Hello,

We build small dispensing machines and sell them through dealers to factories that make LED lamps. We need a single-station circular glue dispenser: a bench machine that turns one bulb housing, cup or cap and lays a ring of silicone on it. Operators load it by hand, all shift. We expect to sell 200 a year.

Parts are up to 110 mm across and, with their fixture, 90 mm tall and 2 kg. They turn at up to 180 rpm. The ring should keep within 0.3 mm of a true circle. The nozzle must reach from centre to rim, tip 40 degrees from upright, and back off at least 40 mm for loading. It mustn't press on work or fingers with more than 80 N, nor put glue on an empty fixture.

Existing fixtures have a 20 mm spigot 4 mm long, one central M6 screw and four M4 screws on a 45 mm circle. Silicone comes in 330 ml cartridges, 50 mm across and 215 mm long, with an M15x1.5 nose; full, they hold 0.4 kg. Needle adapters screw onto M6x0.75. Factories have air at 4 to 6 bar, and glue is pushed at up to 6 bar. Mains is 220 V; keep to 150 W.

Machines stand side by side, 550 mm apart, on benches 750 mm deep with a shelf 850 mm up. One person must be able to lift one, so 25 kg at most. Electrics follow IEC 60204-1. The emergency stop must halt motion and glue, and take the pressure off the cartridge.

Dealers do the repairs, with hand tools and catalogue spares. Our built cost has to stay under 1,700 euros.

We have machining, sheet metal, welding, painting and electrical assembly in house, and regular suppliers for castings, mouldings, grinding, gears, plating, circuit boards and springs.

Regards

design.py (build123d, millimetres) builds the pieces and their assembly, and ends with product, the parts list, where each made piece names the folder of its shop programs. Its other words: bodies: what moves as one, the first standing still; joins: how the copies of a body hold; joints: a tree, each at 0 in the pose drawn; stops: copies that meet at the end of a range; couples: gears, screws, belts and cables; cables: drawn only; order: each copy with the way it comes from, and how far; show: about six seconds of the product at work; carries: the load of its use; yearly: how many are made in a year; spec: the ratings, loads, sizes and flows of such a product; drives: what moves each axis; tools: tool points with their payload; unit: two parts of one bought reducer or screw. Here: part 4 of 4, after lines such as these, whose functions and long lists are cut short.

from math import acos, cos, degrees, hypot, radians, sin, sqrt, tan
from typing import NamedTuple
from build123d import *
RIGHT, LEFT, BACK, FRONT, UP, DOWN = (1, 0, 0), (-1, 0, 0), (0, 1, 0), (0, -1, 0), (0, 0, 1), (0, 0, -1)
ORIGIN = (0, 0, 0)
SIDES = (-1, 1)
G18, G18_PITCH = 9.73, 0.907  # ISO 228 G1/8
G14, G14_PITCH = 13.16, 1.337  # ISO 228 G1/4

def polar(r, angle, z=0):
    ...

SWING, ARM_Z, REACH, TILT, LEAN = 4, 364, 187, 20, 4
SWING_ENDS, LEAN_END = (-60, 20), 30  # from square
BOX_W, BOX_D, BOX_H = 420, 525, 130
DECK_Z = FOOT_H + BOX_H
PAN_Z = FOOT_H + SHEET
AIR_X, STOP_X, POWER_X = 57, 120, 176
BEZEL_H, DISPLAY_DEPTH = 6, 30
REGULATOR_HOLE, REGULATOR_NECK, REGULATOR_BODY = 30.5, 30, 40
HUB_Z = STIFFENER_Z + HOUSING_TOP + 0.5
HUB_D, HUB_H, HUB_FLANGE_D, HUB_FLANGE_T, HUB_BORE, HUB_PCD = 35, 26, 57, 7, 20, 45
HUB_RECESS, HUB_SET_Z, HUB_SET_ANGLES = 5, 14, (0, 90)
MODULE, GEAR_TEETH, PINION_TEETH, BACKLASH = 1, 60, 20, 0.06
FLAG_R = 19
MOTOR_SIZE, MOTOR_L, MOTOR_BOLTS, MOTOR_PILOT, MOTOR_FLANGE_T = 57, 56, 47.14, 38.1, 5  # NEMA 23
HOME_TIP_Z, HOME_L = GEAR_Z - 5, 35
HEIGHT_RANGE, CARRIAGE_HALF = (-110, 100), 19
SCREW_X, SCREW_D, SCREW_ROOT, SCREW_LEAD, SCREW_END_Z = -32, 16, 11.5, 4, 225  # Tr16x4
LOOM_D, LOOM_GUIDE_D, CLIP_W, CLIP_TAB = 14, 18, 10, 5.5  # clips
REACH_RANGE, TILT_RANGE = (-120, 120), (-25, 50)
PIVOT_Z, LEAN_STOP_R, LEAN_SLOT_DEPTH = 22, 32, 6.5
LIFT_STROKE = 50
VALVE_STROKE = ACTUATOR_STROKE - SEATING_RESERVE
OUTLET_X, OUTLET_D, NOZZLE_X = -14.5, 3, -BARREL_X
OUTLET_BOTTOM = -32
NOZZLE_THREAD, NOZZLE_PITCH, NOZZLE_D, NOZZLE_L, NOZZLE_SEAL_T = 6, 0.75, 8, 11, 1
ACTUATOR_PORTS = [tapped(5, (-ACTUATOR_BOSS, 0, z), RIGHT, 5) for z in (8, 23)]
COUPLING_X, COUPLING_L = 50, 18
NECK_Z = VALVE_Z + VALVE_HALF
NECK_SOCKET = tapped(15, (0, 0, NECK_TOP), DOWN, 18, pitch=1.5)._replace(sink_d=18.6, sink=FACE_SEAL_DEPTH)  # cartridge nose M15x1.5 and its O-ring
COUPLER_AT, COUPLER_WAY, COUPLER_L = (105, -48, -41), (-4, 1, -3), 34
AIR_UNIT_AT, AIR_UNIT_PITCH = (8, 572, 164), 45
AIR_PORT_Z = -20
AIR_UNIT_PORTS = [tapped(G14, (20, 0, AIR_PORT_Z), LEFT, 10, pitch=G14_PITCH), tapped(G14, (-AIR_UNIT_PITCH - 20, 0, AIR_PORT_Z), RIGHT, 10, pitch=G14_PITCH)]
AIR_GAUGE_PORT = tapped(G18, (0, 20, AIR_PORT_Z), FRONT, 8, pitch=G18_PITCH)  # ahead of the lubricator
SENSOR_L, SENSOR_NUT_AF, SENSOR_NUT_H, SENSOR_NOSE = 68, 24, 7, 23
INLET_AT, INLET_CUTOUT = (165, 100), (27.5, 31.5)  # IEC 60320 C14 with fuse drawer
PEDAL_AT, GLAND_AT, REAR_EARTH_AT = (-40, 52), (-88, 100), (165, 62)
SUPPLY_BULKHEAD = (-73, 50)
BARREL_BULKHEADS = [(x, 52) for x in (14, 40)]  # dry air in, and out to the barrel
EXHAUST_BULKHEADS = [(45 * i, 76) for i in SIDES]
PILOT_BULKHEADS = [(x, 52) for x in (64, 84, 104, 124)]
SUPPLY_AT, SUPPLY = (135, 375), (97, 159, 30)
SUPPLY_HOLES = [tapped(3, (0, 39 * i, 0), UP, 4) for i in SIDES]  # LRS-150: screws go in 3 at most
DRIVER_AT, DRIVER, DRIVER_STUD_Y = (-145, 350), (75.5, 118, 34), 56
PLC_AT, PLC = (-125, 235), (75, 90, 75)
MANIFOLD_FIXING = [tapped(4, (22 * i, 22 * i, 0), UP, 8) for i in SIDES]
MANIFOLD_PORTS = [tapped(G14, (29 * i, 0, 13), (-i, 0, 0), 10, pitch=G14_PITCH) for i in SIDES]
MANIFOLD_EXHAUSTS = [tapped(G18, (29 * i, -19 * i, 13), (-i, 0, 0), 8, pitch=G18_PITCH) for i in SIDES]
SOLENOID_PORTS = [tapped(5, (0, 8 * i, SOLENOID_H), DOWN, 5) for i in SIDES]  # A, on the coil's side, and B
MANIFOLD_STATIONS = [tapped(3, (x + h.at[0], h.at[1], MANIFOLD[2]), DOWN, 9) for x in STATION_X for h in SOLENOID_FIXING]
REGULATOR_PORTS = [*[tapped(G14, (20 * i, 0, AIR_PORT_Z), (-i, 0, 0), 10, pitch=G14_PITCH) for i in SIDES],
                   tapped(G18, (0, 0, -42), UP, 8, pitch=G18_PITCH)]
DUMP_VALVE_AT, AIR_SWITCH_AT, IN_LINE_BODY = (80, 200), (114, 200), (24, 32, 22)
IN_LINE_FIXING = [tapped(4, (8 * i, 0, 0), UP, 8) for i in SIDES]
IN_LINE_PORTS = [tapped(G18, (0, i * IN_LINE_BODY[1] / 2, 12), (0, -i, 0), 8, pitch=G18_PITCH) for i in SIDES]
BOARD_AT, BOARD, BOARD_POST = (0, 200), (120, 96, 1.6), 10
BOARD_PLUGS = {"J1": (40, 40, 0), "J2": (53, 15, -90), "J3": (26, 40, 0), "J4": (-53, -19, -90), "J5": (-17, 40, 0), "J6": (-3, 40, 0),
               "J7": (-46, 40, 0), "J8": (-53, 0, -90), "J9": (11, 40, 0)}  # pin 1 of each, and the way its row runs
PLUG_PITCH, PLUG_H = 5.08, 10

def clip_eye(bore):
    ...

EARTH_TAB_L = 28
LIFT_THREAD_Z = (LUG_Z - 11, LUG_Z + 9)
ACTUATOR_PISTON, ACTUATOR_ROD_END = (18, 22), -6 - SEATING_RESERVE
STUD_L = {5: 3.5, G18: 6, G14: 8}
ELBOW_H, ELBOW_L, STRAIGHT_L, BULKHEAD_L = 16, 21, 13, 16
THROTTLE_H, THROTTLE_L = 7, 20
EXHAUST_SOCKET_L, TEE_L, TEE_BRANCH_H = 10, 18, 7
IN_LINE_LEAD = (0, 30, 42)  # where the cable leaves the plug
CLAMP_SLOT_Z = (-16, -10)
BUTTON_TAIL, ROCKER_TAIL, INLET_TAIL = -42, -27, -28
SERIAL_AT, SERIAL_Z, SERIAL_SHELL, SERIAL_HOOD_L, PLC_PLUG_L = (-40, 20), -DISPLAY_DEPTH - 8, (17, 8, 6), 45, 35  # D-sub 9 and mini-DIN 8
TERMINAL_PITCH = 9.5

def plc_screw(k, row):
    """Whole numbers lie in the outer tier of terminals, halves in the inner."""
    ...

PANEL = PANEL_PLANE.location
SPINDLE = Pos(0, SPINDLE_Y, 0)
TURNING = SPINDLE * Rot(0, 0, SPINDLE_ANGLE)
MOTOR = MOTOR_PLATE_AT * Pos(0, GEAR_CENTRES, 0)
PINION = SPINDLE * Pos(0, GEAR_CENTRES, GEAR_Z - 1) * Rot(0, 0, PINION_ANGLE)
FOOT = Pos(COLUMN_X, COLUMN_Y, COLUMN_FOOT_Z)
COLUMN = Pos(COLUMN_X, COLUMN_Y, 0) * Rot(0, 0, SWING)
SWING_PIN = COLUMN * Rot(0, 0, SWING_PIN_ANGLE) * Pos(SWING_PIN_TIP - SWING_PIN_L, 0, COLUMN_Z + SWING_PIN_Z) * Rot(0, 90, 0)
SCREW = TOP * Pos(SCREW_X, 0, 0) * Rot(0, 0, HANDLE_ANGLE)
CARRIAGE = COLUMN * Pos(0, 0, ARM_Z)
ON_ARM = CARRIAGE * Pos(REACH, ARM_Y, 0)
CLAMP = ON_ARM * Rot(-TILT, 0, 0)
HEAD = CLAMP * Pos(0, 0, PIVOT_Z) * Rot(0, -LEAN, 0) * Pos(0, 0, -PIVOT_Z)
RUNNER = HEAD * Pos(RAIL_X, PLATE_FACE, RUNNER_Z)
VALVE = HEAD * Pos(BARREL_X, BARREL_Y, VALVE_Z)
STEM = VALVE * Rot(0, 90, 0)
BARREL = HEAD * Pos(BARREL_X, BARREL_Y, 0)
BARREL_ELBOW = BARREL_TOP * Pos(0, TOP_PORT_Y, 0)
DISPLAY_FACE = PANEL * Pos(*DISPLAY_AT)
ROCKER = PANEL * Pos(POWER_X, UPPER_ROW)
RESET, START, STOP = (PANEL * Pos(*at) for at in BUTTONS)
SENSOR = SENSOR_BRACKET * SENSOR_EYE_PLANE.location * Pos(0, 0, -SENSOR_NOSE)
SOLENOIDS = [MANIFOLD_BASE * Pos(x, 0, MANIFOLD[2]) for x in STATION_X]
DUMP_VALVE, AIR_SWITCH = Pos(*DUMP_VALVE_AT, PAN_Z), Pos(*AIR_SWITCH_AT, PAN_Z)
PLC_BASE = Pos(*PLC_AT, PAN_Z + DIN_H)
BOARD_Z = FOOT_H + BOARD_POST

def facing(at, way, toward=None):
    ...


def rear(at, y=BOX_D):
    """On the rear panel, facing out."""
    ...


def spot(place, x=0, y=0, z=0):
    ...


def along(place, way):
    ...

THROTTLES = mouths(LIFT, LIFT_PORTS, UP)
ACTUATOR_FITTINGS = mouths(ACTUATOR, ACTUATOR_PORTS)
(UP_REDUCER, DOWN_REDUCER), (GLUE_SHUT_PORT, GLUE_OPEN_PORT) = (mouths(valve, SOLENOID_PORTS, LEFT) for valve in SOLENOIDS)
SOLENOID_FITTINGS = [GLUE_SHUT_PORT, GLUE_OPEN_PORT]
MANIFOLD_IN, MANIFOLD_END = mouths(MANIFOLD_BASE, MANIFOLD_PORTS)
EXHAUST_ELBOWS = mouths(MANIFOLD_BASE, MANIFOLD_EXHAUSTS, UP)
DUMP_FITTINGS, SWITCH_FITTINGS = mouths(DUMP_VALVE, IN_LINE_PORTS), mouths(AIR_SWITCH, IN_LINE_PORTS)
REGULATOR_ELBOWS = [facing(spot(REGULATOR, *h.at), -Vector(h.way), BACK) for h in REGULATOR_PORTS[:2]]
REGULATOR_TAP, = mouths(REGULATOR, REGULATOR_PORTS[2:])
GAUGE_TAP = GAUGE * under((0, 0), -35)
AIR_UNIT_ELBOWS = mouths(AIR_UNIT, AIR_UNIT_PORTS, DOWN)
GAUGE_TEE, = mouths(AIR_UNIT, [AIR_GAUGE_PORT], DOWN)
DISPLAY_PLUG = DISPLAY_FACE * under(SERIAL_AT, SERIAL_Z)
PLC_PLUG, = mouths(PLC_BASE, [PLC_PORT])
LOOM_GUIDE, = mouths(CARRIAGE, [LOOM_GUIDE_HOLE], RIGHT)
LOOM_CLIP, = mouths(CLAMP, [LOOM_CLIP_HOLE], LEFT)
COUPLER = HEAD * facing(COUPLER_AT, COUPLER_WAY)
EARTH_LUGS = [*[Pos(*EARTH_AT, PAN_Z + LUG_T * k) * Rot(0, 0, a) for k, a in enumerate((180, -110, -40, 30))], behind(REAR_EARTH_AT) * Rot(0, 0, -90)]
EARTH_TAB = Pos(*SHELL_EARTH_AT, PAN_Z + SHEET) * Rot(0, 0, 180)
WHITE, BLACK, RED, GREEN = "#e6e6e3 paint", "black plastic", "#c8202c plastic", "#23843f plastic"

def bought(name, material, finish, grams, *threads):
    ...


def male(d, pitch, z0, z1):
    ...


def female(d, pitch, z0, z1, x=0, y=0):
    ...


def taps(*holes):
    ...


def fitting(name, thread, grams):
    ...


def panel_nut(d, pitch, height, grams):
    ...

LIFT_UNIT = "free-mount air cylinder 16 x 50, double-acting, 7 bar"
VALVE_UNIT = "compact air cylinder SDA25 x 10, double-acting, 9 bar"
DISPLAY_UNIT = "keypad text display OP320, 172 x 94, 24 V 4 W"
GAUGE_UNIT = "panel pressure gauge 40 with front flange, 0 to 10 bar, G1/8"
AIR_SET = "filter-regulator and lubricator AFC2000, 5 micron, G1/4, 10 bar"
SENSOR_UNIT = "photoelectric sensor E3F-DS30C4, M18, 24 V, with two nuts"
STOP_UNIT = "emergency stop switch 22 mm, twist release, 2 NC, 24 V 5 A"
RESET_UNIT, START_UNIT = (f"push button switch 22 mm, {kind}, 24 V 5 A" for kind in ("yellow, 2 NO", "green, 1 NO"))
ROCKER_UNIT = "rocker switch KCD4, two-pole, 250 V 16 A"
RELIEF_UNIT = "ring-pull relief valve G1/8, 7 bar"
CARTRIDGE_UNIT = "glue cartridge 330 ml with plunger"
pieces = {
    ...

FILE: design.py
    "Lift piston": bought(LIFT_UNIT, "stainless steel", "chrome", 25, male(5, 0.8, *LIFT_THREAD_Z)),
    "Valve cylinder": bought(VALVE_UNIT, "aluminium", "aluminium", 105, *taps(*ACTUATOR_PORTS)),
    "Valve piston": bought(VALVE_UNIT, "stainless steel", "chrome", 20, female(5, 0.8, ACTUATOR_ROD_END, ACTUATOR_ROD_END + 10)),
    "Floating joint": bought("floating joint M5", "steel", "blackened steel", 20, female(5, 0.8, 0, 9), male(5, 0.8, COUPLING_L + 2, COUPLING_L + 16)),
    "Cartridge": bought(CARTRIDGE_UNIT, "HDPE", "white plastic", 48, male(NECK_SOCKET.tap, NECK_SOCKET.pitch, 0, -15)),
    "Cartridge plunger": bought(CARTRIDGE_UNIT, "HDPE", "white plastic", 6),
    "Relief valve": bought(RELIEF_UNIT, "brass", "nickel", 18, male(G18, G18_PITCH, 0, -STUD_L[G18])),
    "Relief valve hood": bought(RELIEF_UNIT, "PP", RED, 2),
    "Hose coupler": bought("reducing tube union, 8 to 6", "brass", "nickel", 22),
    "Throttle": fitting("one-way throttle elbow SL4-M5", 5, 8),
    "Valve air fitting": fitting("push-in fitting PC4-M5", 5, 4),
    "Solenoid fitting": fitting("push-in fitting PC4-M5, for the solenoid valves", 5, 4),
    "Down pressure reducer": fitting("banjo pressure reducer M5, tube 4, with return check, set to 2.5 bar", 5, 12),
    "Up pressure reducer": fitting("banjo pressure reducer M5, tube 4, with return check, set to 4 bar", 5, 12),
    "Barrel elbow": fitting("push-in elbow PL8-01", G18, 14),
    "Air unit elbow": fitting("push-in elbow PL8-02", G14, 20),
    "Regulator elbow": fitting("push-in elbow PL6-02", G14, 18),
    "Regulator gauge fitting": fitting("push-in fitting PC4-01", G18, 8),
    "Manifold inlet": fitting("non-return push-in fitting G1/4, tube 8", G14, 18),
    "Manifold plug": {**fitting("blanking plug G1/4", G14, 10), "finish": "nickel"},
    "Exhaust elbow": fitting("push-in elbow PL6-01", G18, 12),
    "Dry air fitting": fitting("push-in fitting PC6-01", G18, 9),
    "Dry air tee": bought("banjo fitting PHF6-01, G1/8 male and female", "brass", BLACK, 18, male(G18, G18_PITCH, 0, -STUD_L[G18]), female(G18, G18_PITCH, TEE_L, TEE_L - 7.5)),
    "Silencer": {**fitting("sintered silencer G1/8", G18, 8), "finish": "brass"},
    "Gauge fitting": bought("female push-in fitting PCF4-01", "brass", "nickel", 12, female(G18, G18_PITCH, -7, 1.5)),
    "Supply bulkhead": bought("bulkhead union PM8", "brass", "nickel", 24, male(16, 1, 0, 3 - BULKHEAD_L)),
    "Barrel bulkhead": bought("bulkhead union PM6", "brass", "nickel", 18, male(14, 1, 0, 3 - BULKHEAD_L)),
    "Pilot bulkhead": bought("bulkhead union PM4", "brass", "nickel", 13, male(12, 1, 0, 3 - BULKHEAD_L)),
    "Exhaust bulkhead": bought("female bulkhead fitting PMF6-01", "brass", "nickel", 20, male(14, 1, 0, 3 - BULKHEAD_L), female(G18, G18_PITCH, EXHAUST_SOCKET_L, 2)),
    "Exhaust bulkhead nut": panel_nut(14, 1, 4, 3),
    "Supply bulkhead nut": panel_nut(16, 1, 4, 4),
    "Barrel bulkhead nut": panel_nut(14, 1, 4, 3),
    "Pilot bulkhead nut": panel_nut(12, 1, 4, 2),
    "Pedal socket nut": panel_nut(16, 0.75, 3, 3),
    "Cable gland nut": panel_nut(12, 1.5, 3, 2),
    "Button nut": panel_nut(22, 1, 4, 6),
    "Air unit": bought(AIR_SET, "aluminium", "black paint", 455, male(REGULATOR_NECK, 1.5, 0, 11), *taps(*AIR_UNIT_PORTS, AIR_GAUGE_PORT),
                       female(10, 1, -7, -14, -AIR_UNIT_PITCH)),
    "Supply gauge": bought("pressure gauge 40, back entry, 0 to 10 bar, G1/8", "steel", "black paint", 45, male(G18, G18_PITCH, 0, -STUD_L[G18])),
    "Sight dome": bought(AIR_SET, "PC", "light grey plastic", 3, male(10, 1, 0, -6)),
    "Glue regulator": bought("air regulator AR2000, 0.5 to 8 bar, G1/4", "aluminium", BLACK, 190, male(REGULATOR_NECK, 1.5, 0, 11), *taps(*REGULATOR_PORTS)),
    "Ring nut": bought("regulator ring nut M30x1.5", "acetal", RED, 5, female(REGULATOR_NECK, 1.5, 0, 7)),
    "Manifold": bought("valve manifold for two 4V110 valves", "aluminium", "aluminium", 170, *taps(*MANIFOLD_FIXING, *MANIFOLD_PORTS, *MANIFOLD_EXHAUSTS, *MANIFOLD_STATIONS)),
    "Solenoid valve": bought("5/2 solenoid valve 4V110-M5, spring return, 24 V 2.5 W", "aluminium", "aluminium", 120, *taps(*SOLENOID_PORTS)),
    "Barrel dump valve": bought("3/2 solenoid valve 3V1-06, G1/8, normally closed, 24 V 3 W", "aluminium", "aluminium", 110, *taps(*IN_LINE_FIXING, *IN_LINE_PORTS)),
    "Pressure switch": bought("in-line air pressure switch G1/8, set to 3.5 bar, 1 NO, 24 V", "aluminium", "aluminium", 70, *taps(*IN_LINE_FIXING, *IN_LINE_PORTS)),

    "Gauge": bought(GAUGE_UNIT, "steel", "chrome", 70, male(G18, G18_PITCH, -27, -36)),
    "Gauge dial": bought(GAUGE_UNIT, "aluminium", "white paint", 2),
    "Gauge pointer": bought(GAUGE_UNIT, "aluminium", "black paint", 0.2),
    "Gauge glass": bought(GAUGE_UNIT, "PC", "clear", 1.5),
    "Display": bought(DISPLAY_UNIT, "ABS", "#858785 plastic", 380),
    "Display screen": bought(DISPLAY_UNIT, "PC", "#14181e plastic", 15),
    "Escape key": bought(DISPLAY_UNIT, "ABS", RED, 0.2),
    "Function key": bought(DISPLAY_UNIT, "ABS", "#cfcfcf plastic", 0.2),
    "Enter key": bought(DISPLAY_UNIT, "ABS", GREEN, 0.2),
    "Number key": bought(DISPLAY_UNIT, "ABS", "#5c5c5c plastic", 0.1),
    "Clear key": bought(DISPLAY_UNIT, "ABS", GREEN, 0.1),
    "Display clamp": bought("panel mounting clip for the display, M3", "steel", "zinc steel", 4, female(3, 0.5, *CLAMP_SLOT_Z, 0, 5)),
    "Display plug": bought("D-sub plug, 9 pins, with hood", "ABS", "grey plastic", 18),
    "PLC plug": bought("mini-DIN plug, 8 pins", "PVC", "grey plastic", 8),
    "Stop button": bought(STOP_UNIT, "PA6", "chrome", 35, male(22, 1, 0, -16)),
    "Stop mushroom": bought(STOP_UNIT, "PA6", RED, 10),
    "Reset button": bought(RESET_UNIT, "PA6", "chrome", 30, male(22, 1, 0, -16)),
    "Reset cap": bought(RESET_UNIT, "PA6", "#dcae5a plastic", 3),
    "Start button": bought(START_UNIT, "PA6", "chrome", 30, male(22, 1, 0, -16)),
    "Start cap": bought(START_UNIT, "PA6", GREEN, 3),
    "Power switch": bought(ROCKER_UNIT, "PA6 V0", BLACK, 14),
    "Power rocker": bought(ROCKER_UNIT, "PC V0", "#a01c24 plastic", 2),
    "Mains inlet": bought("snap-in mains inlet IEC 60320 C14 with fuse T3.15 A, 250 V", "PA6 V0", BLACK, 16),
    "Pedal socket": bought("panel socket GX16, two pins", "zinc", "nickel", 9, male(16, 0.75, 0, -11)),
    "Part sensor": bought(SENSOR_UNIT, "ABS", "#d2954c plastic", 30, male(18, 1, 4, SENSOR_L - 14)),
    "Part sensor lens": bought(SENSOR_UNIT, "acrylic", BLACK, 1),
    "Part sensor nut": bought(SENSOR_UNIT, "ABS", BLACK, 2, female(18, 1, 0, SENSOR_NUT_H)),
    "Power supply": bought("power supply LRS-150-24, 220 V to 24 V 6.5 A", "aluminium", "aluminium", 480, *taps(*SUPPLY_HOLES)),
    "Stepper driver": bought("stepper driver DM542, 20 to 50 V, 4.2 A peak", "aluminium", "black paint", 230),
    "Mounting rail": bought("DIN rail TH35 x 7.5, 120 long", "steel", "zinc steel", 42),
    "PLC": bought("PLC FX1S-20MT, 24 V 8 W, 12 inputs, 8 transistor outputs", "ABS", "light grey plastic", 300),
}


def every(name, count, first=1):
    return [f"{name}-{k}" for k in range(first, first + count)]


def one(*names):
    return [f"{name}-1" for name in names]


bodies = {
    "frame": one("Base pan"),
    "spindle": [*one("Spindle shaft", "Inner spacer", "Gear key", "Gear", "Spindle nut", "Home flag", "Hub"), *every("Spindle bearing inner", 2), *every("Hub set screw", 2)],
    "rotor": one("Stepper rotor", "Pinion", "Pinion set screw"),
    "column": [*one("Column", "Stop pin set screw", "Top dowel", "Top plate", "Top plate screw", "Bearing cap", "Screw bearing outer",
                    "Thrust bearing race", "Swing stop pin"), *every("Bearing cap screw", 4)],
    "screw": one("Lead screw", "Screw bearing inner", "Thrust bearing washer", "Thrust nut", "Handwheel back nut", "Handwheel", "Handle", "Handwheel nut"),
    "carriage": [*one("Carriage", "Carriage bush", "Gib", "Height clamp screw", "Guide key", "Lead nut", "Arm", "Loom guide", "Clip screw"),
                 *every("Gib screw", 2), *every("Lead nut screw", 4), *every("Arm set screw", 2)],
    "collar": one("Reach collar", "Dog screw"),
    "clamp": [*one("Head clamp", "Tilt lock screw", "Tilt lock washer", "Lean stop pin", "Loom clip"), "Clip screw-2", *every("Head clamp screw", 2)],
    "head": [*one("Back plate", "Head bolt", "Head spring washer", "Lift rail", "Lift cylinder"), *every("Rail screw", 5), *every("Lift cylinder screw", 2), *every("Throttle", 2)],
    "slide": [*one("Slide plate", "Lift runner", "Lift piston", "Slide spacer", "Rod lug", "Valve body", "Valve seat", "Gland nut", "Valve cap seal", "Valve cap",
                   "Valve flange", "Valve cylinder", "Outlet seal", "Outlet block", "Nozzle", "Neck seal", "Neck", "Bottom cap", "Barrel tube", "Cartridge",
                   "Cartridge plunger", "Top cap", "Relief valve", "Relief valve hood", "Barrel elbow", "Hose coupler", "Seat seal", "Nozzle seal",
                   "Bottom cap seal", "Cartridge seal"), *every("Cap gasket", 2),
              *every("Runner screw", 4), *every("Rod lug screw", 2), *every("Rod nut", 2), *every("Valve screw", 2), *every("Packing ring", 3), *every("Stem seal", 2),
              *every("Valve cap screw", 4), *every("Valve flange screw", 4), *every("Coupling guard", 2), *every("Valve cylinder screw", 4),
              *every("Valve air fitting", 2), *every("Outlet closing screw", 2), *every("Outlet block screw", 2)],
    "stem": one("Valve stem", "Stem nut", "Floating joint", "Joint nut", "Valve piston"),
}

PAN_INSERTS = [*every("Pan stud", 4), *every("Board standoff", 4), "Earth stud-1"]
joins = [
    *[[name, "Base pan-1", "press"] for name in [*PAN_INSERTS, *every("Foot nut", 4), *every("Hatch nut", 4), *every("Pan nut", 2)]],
    *[[name, "Shell-1", "press"] for name in [*every("Shell bottom nut", 6), *every("Shell rear nut", 6), *every("Shell deck nut", 2), "Earth stud-2"]],
    *[[name, "Rear panel-1", "press"] for name in [*every("Bracket nut", 2), "Earth stud-3"]],
    *[[name, "Spindle shaft-1", "press"] for name in every("Spindle bearing inner", 2)],
    ["Circlip-1", "Bearing housing-1", "snap"], ["Top dowel-1", "Column-1", "press"], ["Lean stop pin-1", "Head clamp-1", "press"],
    *[[name, "Post-1", "press"] for name in every("Post dowel", 2)], ["Carriage-1", "Carriage bush-1", "clamp"],
    ["Display plug-1", "Display-1", "press"], ["PLC plug-1", "PLC-1", "press"],
    ["Power switch-1", "Shell-1", "snap"], ["Mains inlet-1", "Rear panel-1", "snap"], ["PLC-1", "Mounting rail-1", "snap"],
]

SWING_RANGE, LEAN_RANGE = [end - SWING for end in SWING_ENDS], [LEAN - LEAN_END, LEAN + LEAN_END]
joints = [
    {"name": "spindle", "type": "hinge", "on": "frame", "moves": "spindle", "at": spot(SPINDLE, z=DECK_Z), "axis": UP},
    {"name": "motor", "type": "hinge", "on": "frame", "moves": "rotor", "at": spot(MOTOR), "axis": UP},
    {"name": "swing", "type": "hinge", "on": "frame", "moves": "column", "at": spot(FOOT), "axis": UP, "range": SWING_RANGE, "holds_by": ["Column foot-1", "Column-1"]},
    {"name": "handwheel", "type": "hinge", "on": "column", "moves": "screw", "at": spot(SCREW), "axis": DOWN, "holds_by": ["Lead screw-1", "Lead nut-1"]},
    {"name": "height", "type": "slide", "on": "column", "moves": "carriage", "at": spot(CARRIAGE), "axis": UP, "range": HEIGHT_RANGE, "holds_by": ["Carriage bush-1", "Column-1"]},
    {"name": "reach", "type": "slide", "on": "carriage", "moves": "collar", "at": spot(ON_ARM), "axis": along(ON_ARM, RIGHT), "range": REACH_RANGE,
     "holds_by": ["Head clamp-1", "Arm-1"]},
    {"name": "tilt", "type": "hinge", "on": "collar", "moves": "clamp", "at": spot(ON_ARM), "axis": along(ON_ARM, RIGHT), "range": TILT_RANGE,
     "holds_by": ["Head clamp-1", "Reach collar-1"]},
    {"name": "lean", "type": "hinge", "on": "clamp", "moves": "head", "at": spot(CLAMP, z=PIVOT_Z), "axis": along(CLAMP, BACK), "range": LEAN_RANGE,
     "holds_by": ["Back plate-1", "Head clamp-1"]},
    {"name": "lift", "type": "slide", "on": "head", "moves": "slide", "at": spot(RUNNER), "axis": along(HEAD, DOWN), "range": [0, LIFT_STROKE]},
    {"name": "valve", "type": "slide", "on": "slide", "moves": "stem", "at": spot(STEM), "axis": along(HEAD, LEFT), "range": [0, VALVE_STROKE]},
]


# ---------------------------------------------------------------- cables and tubes
def run(d, finish, *corners, radius=0):
    """A cable along straight runs with rounded corners; a corner is a point of the frame, or (body, point)."""
    on, points = zip(*[(c[0], Vector(c[1])) if isinstance(c[0], str) else ("frame", Vector(c)) for c in corners])
    legs = [b - a for a, b in zip(points, points[1:])]
    ways = [leg.normalized() for leg in legs]
    wanted = [0, *[(radius or 5 * d) * tan(radians(a.get_angle(b)) / 2) for a, b in zip(ways, ways[1:])], 0]
    room = [min(1, 0.96 * leg.length / max(a + b, 0.01)) for leg, a, b in zip(legs, wanted, wanted[1:])]
    through = [[on[0], points[0], ways[0]]]
    for k in range(1, len(legs)):
        back = max(wanted[k] * min(room[k - 1], room[k]), 0.5)
        through += [[on[k], points[k] - ways[k - 1] * back, ways[k - 1]], [on[k], points[k] + ways[k] * back, ways[k]]]
    through.append([on[-1], points[-1], ways[-1]])
    return {"d": d, "finish": finish, "through": [[body, list(at), list(way)] for body, at, way in through]}


def lead(place, at, way, length=20):
    """A terminal, and the point to which its cable runs straight."""
    return [spot(place, *at), spot(place, *(Vector(at) + Vector(way) * length))]


def on(body, points):
    return [(body, point) for point in points]


def head_points(body, *points):
    return on(body, [spot(HEAD, *point) for point in points])


def supply_terminal(k, length=25):
    return lead(Pos(*SUPPLY_AT, PAN_Z), (k * TERMINAL_PITCH, 4 - SUPPLY[1] / 2, 17.5), FRONT, length)


def plc_terminal(k, row, length=22):
    return lead(PLC_BASE, (*plc_screw(k, row), PLC[2] - 20), UP, length)


def board_pin(plug, pin, length=35):
    x, y, angle = BOARD_PLUGS[plug]
    return lead(Pos(*BOARD_AT, BOARD_Z) * Pos(x, y), polar((pin - 1) * PLUG_PITCH, angle, BOARD[2] + PLUG_H), UP, length - PLUG_H)


def driver_terminal(y, length=20):
    return lead(Pos(*DRIVER_AT, PAN_Z), (DRIVER[0] / 2 + 11, y, 20), RIGHT, length)


def lug_end(k, length=12):
    return lead(EARTH_LUGS[k], (14, 0, 2), RIGHT, length)


def button_tab(place, side, row):
    return lead(place, (4 * side, 4 * row, BUTTON_TAIL), DOWN, 14)


def tube_end(place, length=20):
    return lead(place, (0, 0, STRAIGHT_L - 6), UP, length + 6)


def elbow_end(place, length=30):
    return lead(place, (ELBOW_L - 6, 0, ELBOW_H), RIGHT, length + 6)


def banjo_end(place, length):
    return lead(place, (THROTTLE_L - 6, 0, THROTTLE_H), RIGHT, length)


def bulkhead_end(at, side, length=25):
    return lead(rear(at), (0, 0, side * (BULKHEAD_L - 6)), (0, 0, side), length + 6)


INPUTS, OUTPUTS = -1, 1
BROWN, BLUE, EARTH, PLUS, MINUS, SIGNAL, TUBE = "brown plastic", "blue plastic", "#9bb820 plastic", "red plastic", BLACK, "grey plastic", "#ececea plastic"
LOOM_FOOT = facing((66, 543, 100), (27, 8, -40))
LOOM_EYE = LOOM_GUIDE * Pos(*clip_eye(LOOM_GUIDE_D))
LOOM_HEAD = LOOM_CLIP * Pos(*clip_eye(LOOM_D)) * facing((-6, 0, 0), LEFT, BACK)
LOOM_CORES = [*[polar(4.6, a) for a in (35, 100, 260, 325)], polar(3.6, 180)]  # head down, head up, glue shut, glue open, barrel


def from_loom(k, length=14):
    return on("clamp", lead(LOOM_HEAD, LOOM_CORES[k], UP, length))


# Rails, all:
#   220 V AC, 1.7 A: inlet with its T3.15 A fuse -> two-pole rocker -> power supply. Earth: inlet -> pan stud -> supply, shell, rear panel.
#   24 V, 6.5 A: power supply -> board J1.
#   24 V logic, 0.6 A: fuse F2, T1 A -> J4 -> PLC (0.35 A), display (0.2 A) and both sensors; and through three 2 k resistors to J8.
#   24 V switched, 3.4 A: J2 -> the stop button's first closed contact -> relay K1. The reset button charges the driver through 4.7 ohm
#   and pulls K1 in, which then holds itself until the next stop; while the rail is live, Q1 pulls J7.1 low.
# Loads and inputs:
#   stepper, 3 A a phase: DM542 (4.2 A peak), fed through fuse F1, F3.15 A, and J3; four-core motor lead.
#   step, direction and enable, 10 mA each: from J8 to the driver's plus inputs, sunk by PLC Y0 to Y2.
#   lift, glue and barrel solenoids, 0.1 A each: fuse F3, F1 A -> J5, J6 and J9, sunk by PLC Y3 to Y5 through J7; J7.2 takes the PLC's bridged
#   output commons to 0 V. Without power the air raises the head and shuts the valve, and the barrel is vented.
#   home switch X0, part sensor X1, start X2, reset X3, pedal X4, switched rail X5, air pressure X6 and the stop button's second contact X7,
#   all switching to 0 V; display by serial lead.
# Oiled air, 4 to 6 bar: lubricator -> non-return inlet -> manifold -> two 5/2 valves -> four 4 mm tubes; both exhausts leave by the rear panel.
#   Ports A have air while the coils are off: head up, glue shut. Ports B have it while they are on: head down, glue open.
#   The head comes down at 2.5 bar, so that it presses with 71 N at most, its weight included, and goes up at 4 bar, with 69 N at most.
# Dry air: filter-regulator -> pressure switch -> glue regulator with its gauge -> 3/2 valve -> barrel.
#   If the supply fails, the PLC stops and vents the barrel, while the air shut in the manifold keeps the head up and the glue valve closed.
cables = [
    *[run(2.4, colour, *lead(rear(INLET_AT), (7 * i, -3, INLET_TAIL), DOWN), (POWER_X + 5 * i, 440, 100), *lead(ROCKER, (5 * i, 7, ROCKER_TAIL), DOWN)[::-1])
      for i, colour in ((1, BROWN), (-1, BLUE))],
    *[run(2.4, colour, *lead(ROCKER, (5 * i, -7, ROCKER_TAIL), DOWN), (POWER_X + 5 * i, 200, 80), *supply_terminal(k)[::-1]) for i, k, colour in ((1, 3, BROWN), (-1, 2, BLUE))],
    run(2.4, EARTH, *lead(rear(INLET_AT), (0, 7, INLET_TAIL), DOWN, 14), (140, 476, 50), (104, 474, 36), *lug_end(0, 17)[::-1]),
    run(2.4, EARTH, *lug_end(1, 10), (128, 460, 56), (140, 275, 56), *supply_terminal(1)[::-1]),
    run(2.4, EARTH, *lug_end(2, 14), (190, 464, 30), (190, 180, 30), (152, 155, 26), *lead(EARTH_TAB, (EARTH_TAB_L, 0, 2), RIGHT, 19)[::-1]),
    run(2.4, EARTH, *lug_end(3, 18), *lug_end(4, 16)[::-1]),
    *[run(2.4, colour, *supply_terminal(k), (96 + 10 * pin, 270 - 6 * pin, 62 - 4 * pin), *board_pin("J1", pin, 34 - 3 * pin)[::-1]) for k, pin, colour in ((-3, 1, PLUS), (-1, 2, MINUS))],
    *[run(2.4, colour, *board_pin("J3", pin, 30), (4 + 5 * pin, 252 + 3 * pin, 50), (-72 - 4 * pin, 252 + 3 * pin, 53 - 4 * pin), *driver_terminal(y, 24 - 4 * pin)[::-1])
      for pin, y, colour in ((1, -34, PLUS), (2, -39, MINUS))],
    *[run(1.8, colour, *board_pin("J4", pin, 68 + 3 * pin), *plc_terminal(5 - pin, INPUTS, 16 + 3 * pin)[::-1]) for pin, colour in ((1, PLUS), (2, MINUS))],
    *[run(1.8, colour, *board_pin("J4", pin, 40), *lead(DISPLAY_FACE, (x, 20, -DISPLAY_DEPTH - 8), DOWN)[::-1]) for pin, x, colour in ((3, 7, PLUS), (4, 13, MINUS))],
    *[run(2.4, PLUS, *board_pin("J2", pin, 74 - 6 * pin), (96, 160 - 5 * pin, 100 - 6 * pin), *button_tab(button, side, -1)[::-1])
      for pin, (button, side) in enumerate(((b, s) for b in (STOP, RESET) for s in (1, -1)), 1)],
    *[run(1.8, colour, *board_pin("J7", pin, 74 + 3 * pin), (-66, 240, 101 + 3 * pin), *plc_terminal(k, row, 22 + 3 * pin)[::-1])
      for pin, k, row, colour in ((1, 2, INPUTS, SIGNAL), (2, 4, OUTPUTS, MINUS), (3, 3, OUTPUTS, SIGNAL), (4, 2, OUTPUTS, SIGNAL), (5, 1, OUTPUTS, SIGNAL))],
    *[run(1.8, SIGNAL, *button_tab(button, side, row), (130 + 3 * k, 104 + 3 * k, 106 + 2 * k), (-70, 104 + 3 * k, 106 + 2 * k),
          *plc_terminal(k / 2 - 4, INPUTS, 27 + 2 * k)[::-1])
      for k, (button, row, side) in enumerate((b, row, s) for b, row in ((STOP, 1), (RESET, 1), (START, 0)) for s in SIDES)],
    run(5, MINUS, spot(MOTOR, -MOTOR_SIZE / 2 - 6, 0, 7 - MOTOR_L), *driver_terminal(-20)[::-1]),
    run(4, SIGNAL, *plc_terminal(0, OUTPUTS, 24), (-76, 320, 85), (-76, 370, 75), *driver_terminal(20)[::-1]),
    run(4, SIGNAL, *board_pin("J8", 2, 36), (-69, 230, 63), (-69, 384, 63), *driver_terminal(34, 27)[::-1]),
    run(5, SIGNAL, *lead(DISPLAY_PLUG, (0, 0, SERIAL_HOOD_L), UP), (-190, 122, 36), (-190, 136, 84), *lead(PLC_PLUG, (0, 0, PLC_PLUG_L), UP)[::-1], radius=16),
    run(3, MINUS, *lead(SPINDLE, (0, -FLAG_R, HOME_TIP_Z - HOME_L), DOWN, 18), (-66, 262, 36), (-80, 228, 40), (-78, 210, 116), *plc_terminal(1, INPUTS, 37)[::-1]),
    *[run(1.8, colour, *lead(valve, (6 * pin - 9, -60, 31), FRONT, 8 + 3 * pin), *[(side * (57 + 3 * pin), y, 69 + 3 * pin) for y in (372 - 3 * pin, 275)],
          *board_pin(plug, pin, 40 + 3 * pin)[::-1]) for valve, side, plug in zip(SOLENOIDS, SIDES, ("J5", "J6")) for pin, colour in ((1, PLUS), (2, MINUS))],
    *[run(1.8, colour, *lead(DUMP_VALVE * Pos(9 - 6 * pin, 0), IN_LINE_LEAD, BACK, 19 - 3 * pin), (56, 249 - 3 * pin, 69 - 3 * pin), *board_pin("J9", pin, 42 - 3 * pin)[::-1])
      for pin, colour in ((1, PLUS), (2, MINUS))],
    run(3, MINUS, *lead(AIR_SWITCH, IN_LINE_LEAD, BACK, 14), (AIR_SWITCH_AT[0], 244, 100), (70, 195, 122), *plc_terminal(1.5, INPUTS, 43)[::-1]),
    *[run(1.8, SIGNAL, *lead(rear(PEDAL_AT), (3 * i, 0, -16), DOWN), (-90 + i, 440, 110), (-127 + i, 240, 118), *plc_terminal(k, INPUTS, 39)[::-1]) for i, k in ((-1, -0.5), (1, 0))],
    run(4, MINUS, *lead(SENSOR, (0, 0, SENSOR_L), UP, 26), (-146, 524, 162), (-134, 545, 128), (-118, 575, 114), *lead(rear(GLAND_AT), ORIGIN, UP, 48)[::-1],
        (GLAND_AT[0], 480, GLAND_AT[1]), (-112, 240, 124), *plc_terminal(0.5, INPUTS, 45)[::-1]),

    run(8, TUBE, *elbow_end(AIR_UNIT_ELBOWS[1], AIR_UNIT_AT[2] + AIR_PORT_Z - ELBOW_L - SUPPLY_BULKHEAD[1]), bulkhead_end(SUPPLY_BULKHEAD, 1)[0]),
    run(8, TUBE, *bulkhead_end(SUPPLY_BULKHEAD, -1, 14), *tube_end(MANIFOLD_IN, 31)[::-1]),
    *[run(6, TUBE, *elbow_end(place, 25.5), bulkhead_end(at, -1)[0]) for place, at in zip(EXHAUST_ELBOWS, EXHAUST_BULKHEADS)],
    run(6, TUBE, *lead(GAUGE_TEE, (ELBOW_L - 6, 0, TEE_BRANCH_H), RIGHT, 55), *bulkhead_end(BARREL_BULKHEADS[0], 1, 37)[::-1]),
    run(6, TUBE, *bulkhead_end(BARREL_BULKHEADS[0], -1, 22), (70, 470, 29), (70, 290, 29), *tube_end(SWITCH_FITTINGS[1], 18)[::-1]),
    run(6, TUBE, *tube_end(SWITCH_FITTINGS[0]), *elbow_end(REGULATOR_ELBOWS[1])[::-1]),
    run(6, TUBE, *elbow_end(REGULATOR_ELBOWS[0], 40), *tube_end(DUMP_FITTINGS[0], 28)[::-1]),
    run(6, TUBE, *tube_end(DUMP_FITTINGS[1], 18), (78, 290, 61), (78, 400, 61), *bulkhead_end(BARREL_BULKHEADS[1], -1, 45)[::-1]),
    run(4, TUBE, *tube_end(REGULATOR_TAP, 17), *tube_end(GAUGE_TAP, 25)[::-1], radius=16),
    run(4, TUBE, *banjo_end(DOWN_REDUCER, 26), (-50, 448, 120), (PILOT_BULKHEADS[0][0], 468, 120), *bulkhead_end(PILOT_BULKHEADS[0], -1, 20)[::-1]),
    run(4, TUBE, *banjo_end(UP_REDUCER, 26), (-50, 432, 113), (PILOT_BULKHEADS[1][0], 462, 107), *bulkhead_end(PILOT_BULKHEADS[1], -1, 20)[::-1]),
    *[run(4, TUBE, *tube_end(place, 30 - 6 * k), (at[0], 462, 107 - 5 * k), *bulkhead_end(at, -1, 20)[::-1]) for k, (place, at) in enumerate(zip(SOLENOID_FITTINGS, PILOT_BULKHEADS[2:]), 1)],
    *[run(d, TUBE, *bulkhead_end(at, 1, 9 * d), (at[0] / 2 + 44, BOX_D + BULKHEAD_L + 9 * d, 84), *lead(LOOM_FOOT, core, UP, 4 * d)[::-1])
      for d, at, core in zip((4, 4, 4, 4, 6), [*PILOT_BULKHEADS, BARREL_BULKHEADS[1]], LOOM_CORES)],
    run(LOOM_D, TUBE, spot(LOOM_FOOT), (36, 535, 142), (-48, 535, 175), (-108, 535, 148), (-108, 540, 22), (-190, 612, 22),
        *on("carriage", [spot(LOOM_EYE, x) for x in (-46, 20)]), *on("clamp", lead(LOOM_HEAD, ORIGIN, DOWN, 22)[::-1]), radius=3 * LOOM_D),
    # The branches to both cylinders and to the coupler
    run(4, "clear", *from_loom(0, 28), *head_points("head", (24, 34, 76)), *on("head", banjo_end(THROTTLES[0], 22)[::-1]), radius=13),
    run(4, "clear", *from_loom(1, 42), *head_points("head", (35, 12, 20), (36, -22, 20)), *on("head", banjo_end(THROTTLES[1], 26)[::-1]), radius=13),
    *[run(4, "clear", *from_loom(k, x + 8), *head_points("head", (x, 4, -22)), *on("slide", tube_end(place, 16)[::-1]), radius=14)
      for k, x, place in zip((2, 3), (90, 108), ACTUATOR_FITTINGS)],
    run(6, "clear", *from_loom(4, 22), *head_points("head", (10, 34, -72)), *on("slide", lead(COUPLER, (0, 0, COUPLER_L - 6), UP, 30)[::-1]), radius=20),
    run(8, TUBE, *on("slide", elbow_end(BARREL_ELBOW, 16)), *head_points("slide", (108, -76, 186), (150, -64, 70)),
        *on("slide", lead(COUPLER, (0, 0, 6), DOWN, 26)[::-1]), radius=200),
]


# ---------------------------------------------------------------- order of assembly
def put(names, way=None, travel=40, place=Location()):
    step = {"put": [names] if isinstance(names, str) else names}
    return {**step, "from": along(place, way), "travel": travel} if way else step


def into_shell(names, *moves):
    """In through the shell's open bottom, or through the hatch."""
    return {"put": names, "path": [*moves, (0, 0, -BOX_H)]}


def group(name, *steps):
    return {"group": name, "steps": list(steps)}


# Medium thread locker goes on all set screws, the thrust nut, the gland nut, the home flag and the screws of motor, rail and slide; pipe threads take sealant.
# Lithium grease, NLGI 2, goes on the gears, the lead screw, the column with its bush, key and gib, and the threads of the barrel.
order = [
    put("Base pan-1"), put(PAN_INSERTS, DOWN, 20), put([*every("Foot nut", 4), *every("Hatch nut", 4)], UP, 10), put(every("Pan nut", 2), FRONT, 10),
    put(every("Rubber foot", 4), DOWN), put(every("Foot screw", 4), DOWN),
    put(one("Power supply", "Stepper driver", "Mounting rail", "Interface board"), UP), put(every("Power supply washer", 2), DOWN), put(every("Power supply screw", 2), DOWN),
    put([*every("Stud nut", 4), *every("Board screw", 4)], UP), put("PLC-1", UP),
    *[put(name, UP, 20) for name in [*every("Earth lug", 4), "Earth washer-1", "Earth nut-1"]],
    group("valve island", put("Manifold-1"), put(["Manifold inlet-1", "Exhaust elbow-1"], LEFT), put(["Manifold plug-1", "Exhaust elbow-2"], RIGHT),
          put(every("Solenoid valve", 2), UP), put(every("Solenoid screw", 4), UP), put([*every("Solenoid fitting", 2), "Down pressure reducer-1", "Up pressure reducer-1"], UP)),
    put("@valve island", UP), put(every("Manifold screw", 2), DOWN),
    group("barrel valve", put("Barrel dump valve-1"), put("Dry air fitting-1", FRONT), put("Dry air fitting-2", BACK)),
    group("air switch", put("Pressure switch-1"), put("Dry air fitting-3", FRONT), put("Dry air fitting-4", BACK)),
    put("@barrel valve", UP), put("@air switch", UP), put(every("Air part screw", 4), DOWN),

    group("motor", put(one("Stepper motor", "Stepper rotor")), put("Pinion-1", UP), put("Pinion set screw-1", RIGHT, 10, PINION),
          put("Motor plate-1", UP), put(every("Motor screw", 4), DOWN, 70), put("Home switch-1", DOWN), put("Home switch nut-1", DOWN)),
    group("spindle unit", put("Bearing housing-1"), put(["Spindle bearing outer-1", "Spindle bearing inner-1"], DOWN, 60),
          put("Spindle shaft-1", UP, 90), put("Inner spacer-1", DOWN, 70), put("Outer spacer-1", DOWN, 70),
          put(["Spindle bearing outer-2", "Spindle bearing inner-2"], DOWN, 50), put("Circlip-1", DOWN),
          put("Gear key-1", RIGHT, 8, TURNING), put("Gear-1", DOWN), put("Spindle nut-1", DOWN), put("Home flag-1", DOWN),
          put("Deck stiffener-1", UP, 60), put(every("Housing screw", 4), DOWN, 60), put(every("Motor standoff", 4), DOWN),
          put(every("Standoff screw", 4), UP), put("@motor", DOWN), put(every("Motor plate screw", 4), DOWN)),
    # The post stands on one screw, left easy, until the deck has centred the spindle
    group("post", put("Post-1"), put(every("Post dowel", 2), UP, 15)),
    put("@post", UP), put("Post screw-1", DOWN), put("@spindle unit", UP, 130), put(every("Stiffener screw", 2), UP),

    group("rear", put("Rear panel-1"), put(every("Bracket nut", 2), FRONT, 10), put("Earth stud-3", BACK, 20),
          *[put(name, FRONT, 20) for name in ("Earth lug-5", "Earth washer-3", "Earth nut-3")],
          put([*one("Mains inlet", "Pedal socket", "Cable gland", "Supply bulkhead"), *every("Barrel bulkhead", 2), *every("Exhaust bulkhead", 2),
               *every("Pilot bulkhead", 4)], BACK),
          put([*one("Pedal socket nut", "Cable gland nut", "Supply bulkhead nut"), *every("Barrel bulkhead nut", 2), *every("Exhaust bulkhead nut", 2),
               *every("Pilot bulkhead nut", 4)], FRONT), put(every("Silencer", 2), BACK)),
    put("@rear", BACK), put(every("Rear screw", 2), BACK),

    group("regulator", put("Glue regulator-1"), put("Regulator elbow-1", LEFT), put("Regulator elbow-2", RIGHT), put("Regulator gauge fitting-1", DOWN, 15, PANEL)),
    group("hood", put("Shell-1"), into_shell(every("Shell bottom nut", 3), (0, 0, 5), (30, 0, 0)), into_shell(every("Shell bottom nut", 3, 4), (0, 0, 5), (-30, 0, 0)),
          into_shell(every("Shell rear nut", 2), (0, -5, 0), (30, 0, 0)), into_shell(every("Shell rear nut", 4, 3), (0, -5, 0), (-30, 0, 0)),
          into_shell(every("Shell deck nut", 2)),
          put("Earth stud-2", DOWN, 20), *[into_shell([name], (0, 0, 15), (-40, 0, 0)) for name in ("Earth tab-1", "Earth washer-2", "Earth nut-2")],
          put([*one("Display", "Display screen", "Escape key", "Enter key", "Clear key"), *every("Function key", 6), *every("Number key", 11)], UP, 50, PANEL),
          *[into_shell(every("Display clamp", 2, k), along(PANEL, (0, 4 * i, 0)), along(PANEL, (0, 0, -35))) for k, i in ((1, -1), (3, 1))],
          put(every("Display clamp screw", 4), DOWN, 20, PANEL),
          put(one("Gauge", "Gauge dial", "Gauge pointer", "Gauge glass"), UP, 50, PANEL), put(every("Gauge screw", 3), UP, 20, PANEL),
          put(every("Gauge nut", 3), DOWN, 10, PANEL), put("Gauge fitting-1", DOWN, 15, PANEL),
          put("@regulator", DOWN, 45, PANEL), put("Ring nut-1", UP, 45, PANEL),
          *[put(one(*unit), UP, 50, PANEL) for unit in (("Stop button", "Stop mushroom"), ("Reset button", "Reset cap"), ("Start button", "Start cap"), ("Power switch", "Power rocker"))],
          put(every("Button nut", 3), DOWN, 45, PANEL)),
    {"put": ["@hood"], "path": [(0, 0, 65), (0, -BOX_D - 20, 0)]},
    put(every("Deck screw", 4), UP), put(every("Pan screw", 6), DOWN), put(every("Rear screw", 6, 3), BACK), put("Post screw-2", DOWN),
    # The panel's leads, its two tubes and the shell's earth are plugged through the hatch; unplugged, they let the hood come off to the front
    into_shell(["PLC plug-1"], (0, -10, 0), (70, -60, 0)), into_shell(["Display plug-1"], along(PANEL, (0, 0, -8)), (70, 0, 0)),
    put("Hatch cover-1", DOWN), put(every("Hatch screw", 4), DOWN),

    put("Air unit bracket-1", BACK), put(every("Bracket screw", 2), BACK),
    group("air unit", put(one("Air unit", "Sight dome")), put("Air unit elbow-1", RIGHT), put("Air unit elbow-2", LEFT),
          put("Dry air tee-1", BACK), put("Supply gauge-1", BACK)),
    put("@air unit", DOWN, 45), put("Ring nut-2", UP, 45),

    group("top", put("Top plate-1"), put(one("Screw bearing outer", "Screw bearing inner"), DOWN), put("Bearing cap-1", DOWN), put(every("Bearing cap screw", 4), DOWN)),
    group("carriage", put("Carriage-1"), put("Carriage bush-1", UP, 45)),
    group("stand", put("Column-1"), put("Column foot-1", DOWN, 80), put("Swing stop pin-1", UP, 70, SWING_PIN), put("Stop pin set screw-1", DOWN),
          put(every("Swing clamp screw", 2), BACK),
          put("@carriage", UP, 170), put("Guide key-1", LEFT, 15, COLUMN), put("Height clamp screw-1", FRONT, 40, COLUMN),
          put("Gib-1", LEFT, 20, COLUMN), put(every("Gib screw", 2), DOWN, 20),
          put(one("Lead screw", "Lead nut"), LEFT, 30, COLUMN), put(every("Lead nut screw", 4), LEFT, 40, COLUMN),
          put("Top dowel-1", UP), put("@top", UP, 80), put("Top plate screw-1", UP), put(one("Thrust bearing race", "Thrust bearing washer"), UP, 60),
          put("Thrust nut-1", UP, 50), put("Handwheel back nut-1", UP), put(one("Handwheel", "Handle"), UP), put("Handwheel nut-1", UP)),
    put("@stand", BACK), put(every("Column foot bolt", 4), BACK, 60),
    put("Arm-1", RIGHT, 60, COLUMN), put(every("Arm set screw", 2), BACK, 15, COLUMN), put("Reach collar-1", RIGHT, 185, COLUMN), put("Dog screw-1", DOWN, 20),

    group("glue valve", put("Valve body-1"), put("Seat seal-1", DOWN, 20, STEM), put("Valve seat-1", DOWN, 20, STEM),
          put("Valve stem-1", DOWN, 80, STEM), put("Valve cap seal-1", DOWN, 10, STEM),
          put("Valve cap-1", DOWN, 20, STEM), put(every("Valve cap screw", 4), DOWN, 30, STEM),
          *[put(name, UP, 55, STEM) for name in ("Packing ring-1", "Stem seal-1", "Packing ring-2", "Stem seal-2", "Packing ring-3", "Valve flange-1",
                                                 every("Valve flange screw", 4), "Gland nut-1", "Stem nut-1", "Floating joint-1", "Joint nut-1",
                                                 one("Valve cylinder", "Valve piston"))],
          # The guard's halves go in from the sides, once the joint nut is tight
          put("Coupling guard-1", RIGHT, 35, STEM), put("Coupling guard-2", LEFT, 35, STEM),
          put(every("Valve cylinder screw", 4), UP, 95, STEM), put(every("Valve air fitting", 2), UP, 15, HEAD),
          *[put(name, DOWN, 30, HEAD) for name in ("Outlet seal-1", "Outlet block-1", every("Outlet closing screw", 2), "Nozzle seal-1", "Nozzle-1")]),
    group("slide", put("Slide plate-1"), put("Rod lug-1", BACK, 20, HEAD), put(every("Rod lug screw", 2), FRONT, 20, HEAD), put("@glue valve", FRONT, 30, HEAD),
          put(every("Valve screw", 2), BACK, 30, HEAD), put(every("Outlet block screw", 2), FRONT, 70, HEAD)),
    group("clamp", put("Head clamp-1"), put("Lean stop pin-1", FRONT, 15, CLAMP)),

    group("lift", put("Back plate-1"), put(one("Lift rail", "Lift runner"), FRONT, 20, HEAD), put([*every("Rail screw", 2), "Rail screw-5"], FRONT, 20, HEAD),
          {**put(every("Rail screw", 2, 3), FRONT, 20, HEAD), "aside": {"Lift runner-1": along(HEAD, (0, 0, -LIFT_STROKE))}},
          put(one("Lift cylinder", "Lift piston"), FRONT, 30, HEAD), put(every("Lift cylinder screw", 2), FRONT, 30, HEAD), put(every("Throttle", 2), RIGHT, 15, HEAD),
          put("Rod nut-1", DOWN, 20, HEAD), put("Slide spacer-1", FRONT, 20, HEAD), put("@slide", DOWN, 110, HEAD), put(every("Runner screw", 4), FRONT, 25, HEAD),
          put("Rod nut-2", DOWN, 55, HEAD), put("@clamp", BACK, 20, HEAD), put("Head spring washer-1", BACK, 10, HEAD), put("Head bolt-1", BACK, 70, HEAD)),
    put("@lift", RIGHT, 185, COLUMN), put(every("Head clamp screw", 2), DOWN, 40, CLAMP),
    put("Tilt lock washer-1", LEFT, 10, COLUMN), put("Tilt lock screw-1", LEFT, 30, COLUMN),
    *[put(name, UP, 25, place) for place, names in ((LOOM_GUIDE, ("Loom guide-1", "Clip screw-1")), (LOOM_CLIP, ("Loom clip-1", "Clip screw-2"))) for name in names],
    put("Neck seal-1", UP, 10, HEAD), put("Neck-1", UP, 20, HEAD), put("Bottom cap seal-1", UP, 30, HEAD), put("Bottom cap-1", UP, 40, HEAD),
    put(["Cap gasket-1", "Cartridge seal-1"], UP, 30, HEAD),
    put(one("Cartridge", "Cartridge plunger"), UP, 30, HEAD), put("Barrel tube-1", UP, 240, HEAD),
    group("lid", put("Top cap-1"), put("Cap gasket-2", DOWN, 20, HEAD), put("Barrel elbow-1", UP, 15, HEAD), put(one("Relief valve", "Relief valve hood"), UP, 15, HEAD)),
    put("@lid", UP, 30, HEAD), put("Hose coupler-1", RIGHT, 60, HEAD),

    put("Hub-1", UP), *[put(f"Hub set screw-{k}", polar(1, a), 15, TURNING) for k, a in enumerate(HUB_SET_ANGLES, 1)],
    put("Sensor bracket-1", UP), put(every("Sensor bracket screw", 2), UP),
    # The sensor's range is trimmed to end at the spindle's axis, and the PLC reads it while the head is up;
    # it gives glue only if the beam has been clear since the last part
    group("sensor", put(one("Part sensor", "Part sensor lens")), put("Part sensor nut-2", DOWN, 35, SENSOR)),
    {"put": ["@sensor"], "path": [along(SENSOR, (0, 0, SENSOR_NOSE + 2)), along(SENSOR, (0, -40, 0))]}, put("Part sensor nut-1", DOWN, 30, SENSOR),
]

NOZZLE_TIP = spot(VALVE, NOZZLE_X, 0, OUTLET_BOTTOM - NOZZLE_L)

product = {
    "name": "Single-station circular glue dispenser",
    "yearly": 200,
    "pieces": pieces,
    "bodies": bodies,
    "joins": joins,
    "joints": joints,
    "stops": [*[{"joint": "swing", "at": at, "between": ["Swing stop pin-1", "Column foot-1"]} for at in SWING_RANGE],
              *[{"joint": "lean", "at": at, "between": ["Lean stop pin-1", "Back plate-1"]} for at in LEAN_RANGE],
              *[{"joint": "height", "at": at, "between": [stop, "Column-1"]} for at, stop in zip(HEIGHT_RANGE, one("Gib", "Guide key"))],
              *[{"joint": "reach", "at": at, "between": ["Dog screw-1", "Arm-1"]} for at in REACH_RANGE],
              *[{"joint": "tilt", "at": at, "between": ["Tilt lock screw-1", "Reach collar-1"]} for at in TILT_RANGE],
              *[{"joint": "lift", "at": at, "between": ["Lift piston-1", "Lift cylinder-1"]} for at in (0, LIFT_STROKE)],
              {"joint": "valve", "at": 0, "between": ["Valve stem-1", "Valve seat-1"]},
              {"joint": "valve", "at": VALVE_STROKE, "between": ["Valve piston-1", "Valve cylinder-1"]}],
    "couples": [{"follows": "motor", "drive": "spindle", "ratio": -GEAR_TEETH / PINION_TEETH, "between": ["Pinion-1", "Gear-1"]},
                {"follows": "height", "drive": "handwheel", "ratio": SCREW_LEAD / 360, "between": ["Lead nut-1", "Lead screw-1"], "unit": True}],
    # Spindle: 0.75 N m running and 1.2 holding, through 3 to 1. Lift: the rod side at its reducer's 4 bar. Valve: the rod side at 5 and 6 bar.
    "drives": [{"joint": "spindle", "by": one("Stepper motor", "Stepper rotor"), "rated": 2.2, "peak": 3.4, "speed": 1080},
               {"joint": "lift", "by": one("Lift cylinder", "Lift piston"), "rated": 69, "peak": 69, "speed": 200},
               {"joint": "valve", "by": one("Valve cylinder", "Valve piston"), "rated": 206, "peak": 247, "speed": 100}],
    "tools": [{"on": "Nozzle-1", "at": NOZZLE_TIP, "payload_kg": 0.4}, {"on": "Hub-1", "at": spot(SPINDLE, z=HUB_Z + HUB_H), "payload_kg": 2}],
    "carries": [{"on": ["Hub-1"], "newtons": 20}],
    "cables": cables,
    "order": order,
    "show": [{"move": {"swing": -44, "reach": 95, "tilt": 10, "lean": LEAN}, "seconds": 1.2}, {"move": {"handwheel": -1620}, "seconds": 1.2},
             {"move": {"lift": LIFT_STROKE}, "seconds": 0.5}, {"move": {"valve": VALVE_STROKE}, "seconds": 0.2},
             {"move": {"spindle": 360}, "seconds": 1.6, "steady": True}, {"move": {"valve": 0, "spindle": 420}, "seconds": 0.3, "steady": True},
             {"move": {"lift": 0}, "seconds": 0.5}, {"move": {"spindle": 720}, "seconds": 0.6}],
    "spec": {
        "grams": 22000,
        "volts": 220, "watts": 150,
        "mates": [["Motor plate-1", "NEMA 23"], ["Hub-1", "PCD 45"], ["Valve body-1", "G1/4"]],
        "loads": [{"in": "Barrel tube-1", "bar": 6}, {"in": "Valve body-1", "bar": 6}],
        "flows": [{"of": "silicone glue", "bar": 6, "in": spot(BARREL, z=NECK_Z + 30), "out": spot(VALVE, NOZZLE_X, 0, OUTLET_BOTTOM - NOZZLE_L + 1),
                   "open": {"valve": VALVE_STROKE}, "shut": {"valve": 0}, "bore": 2}],
    },
}
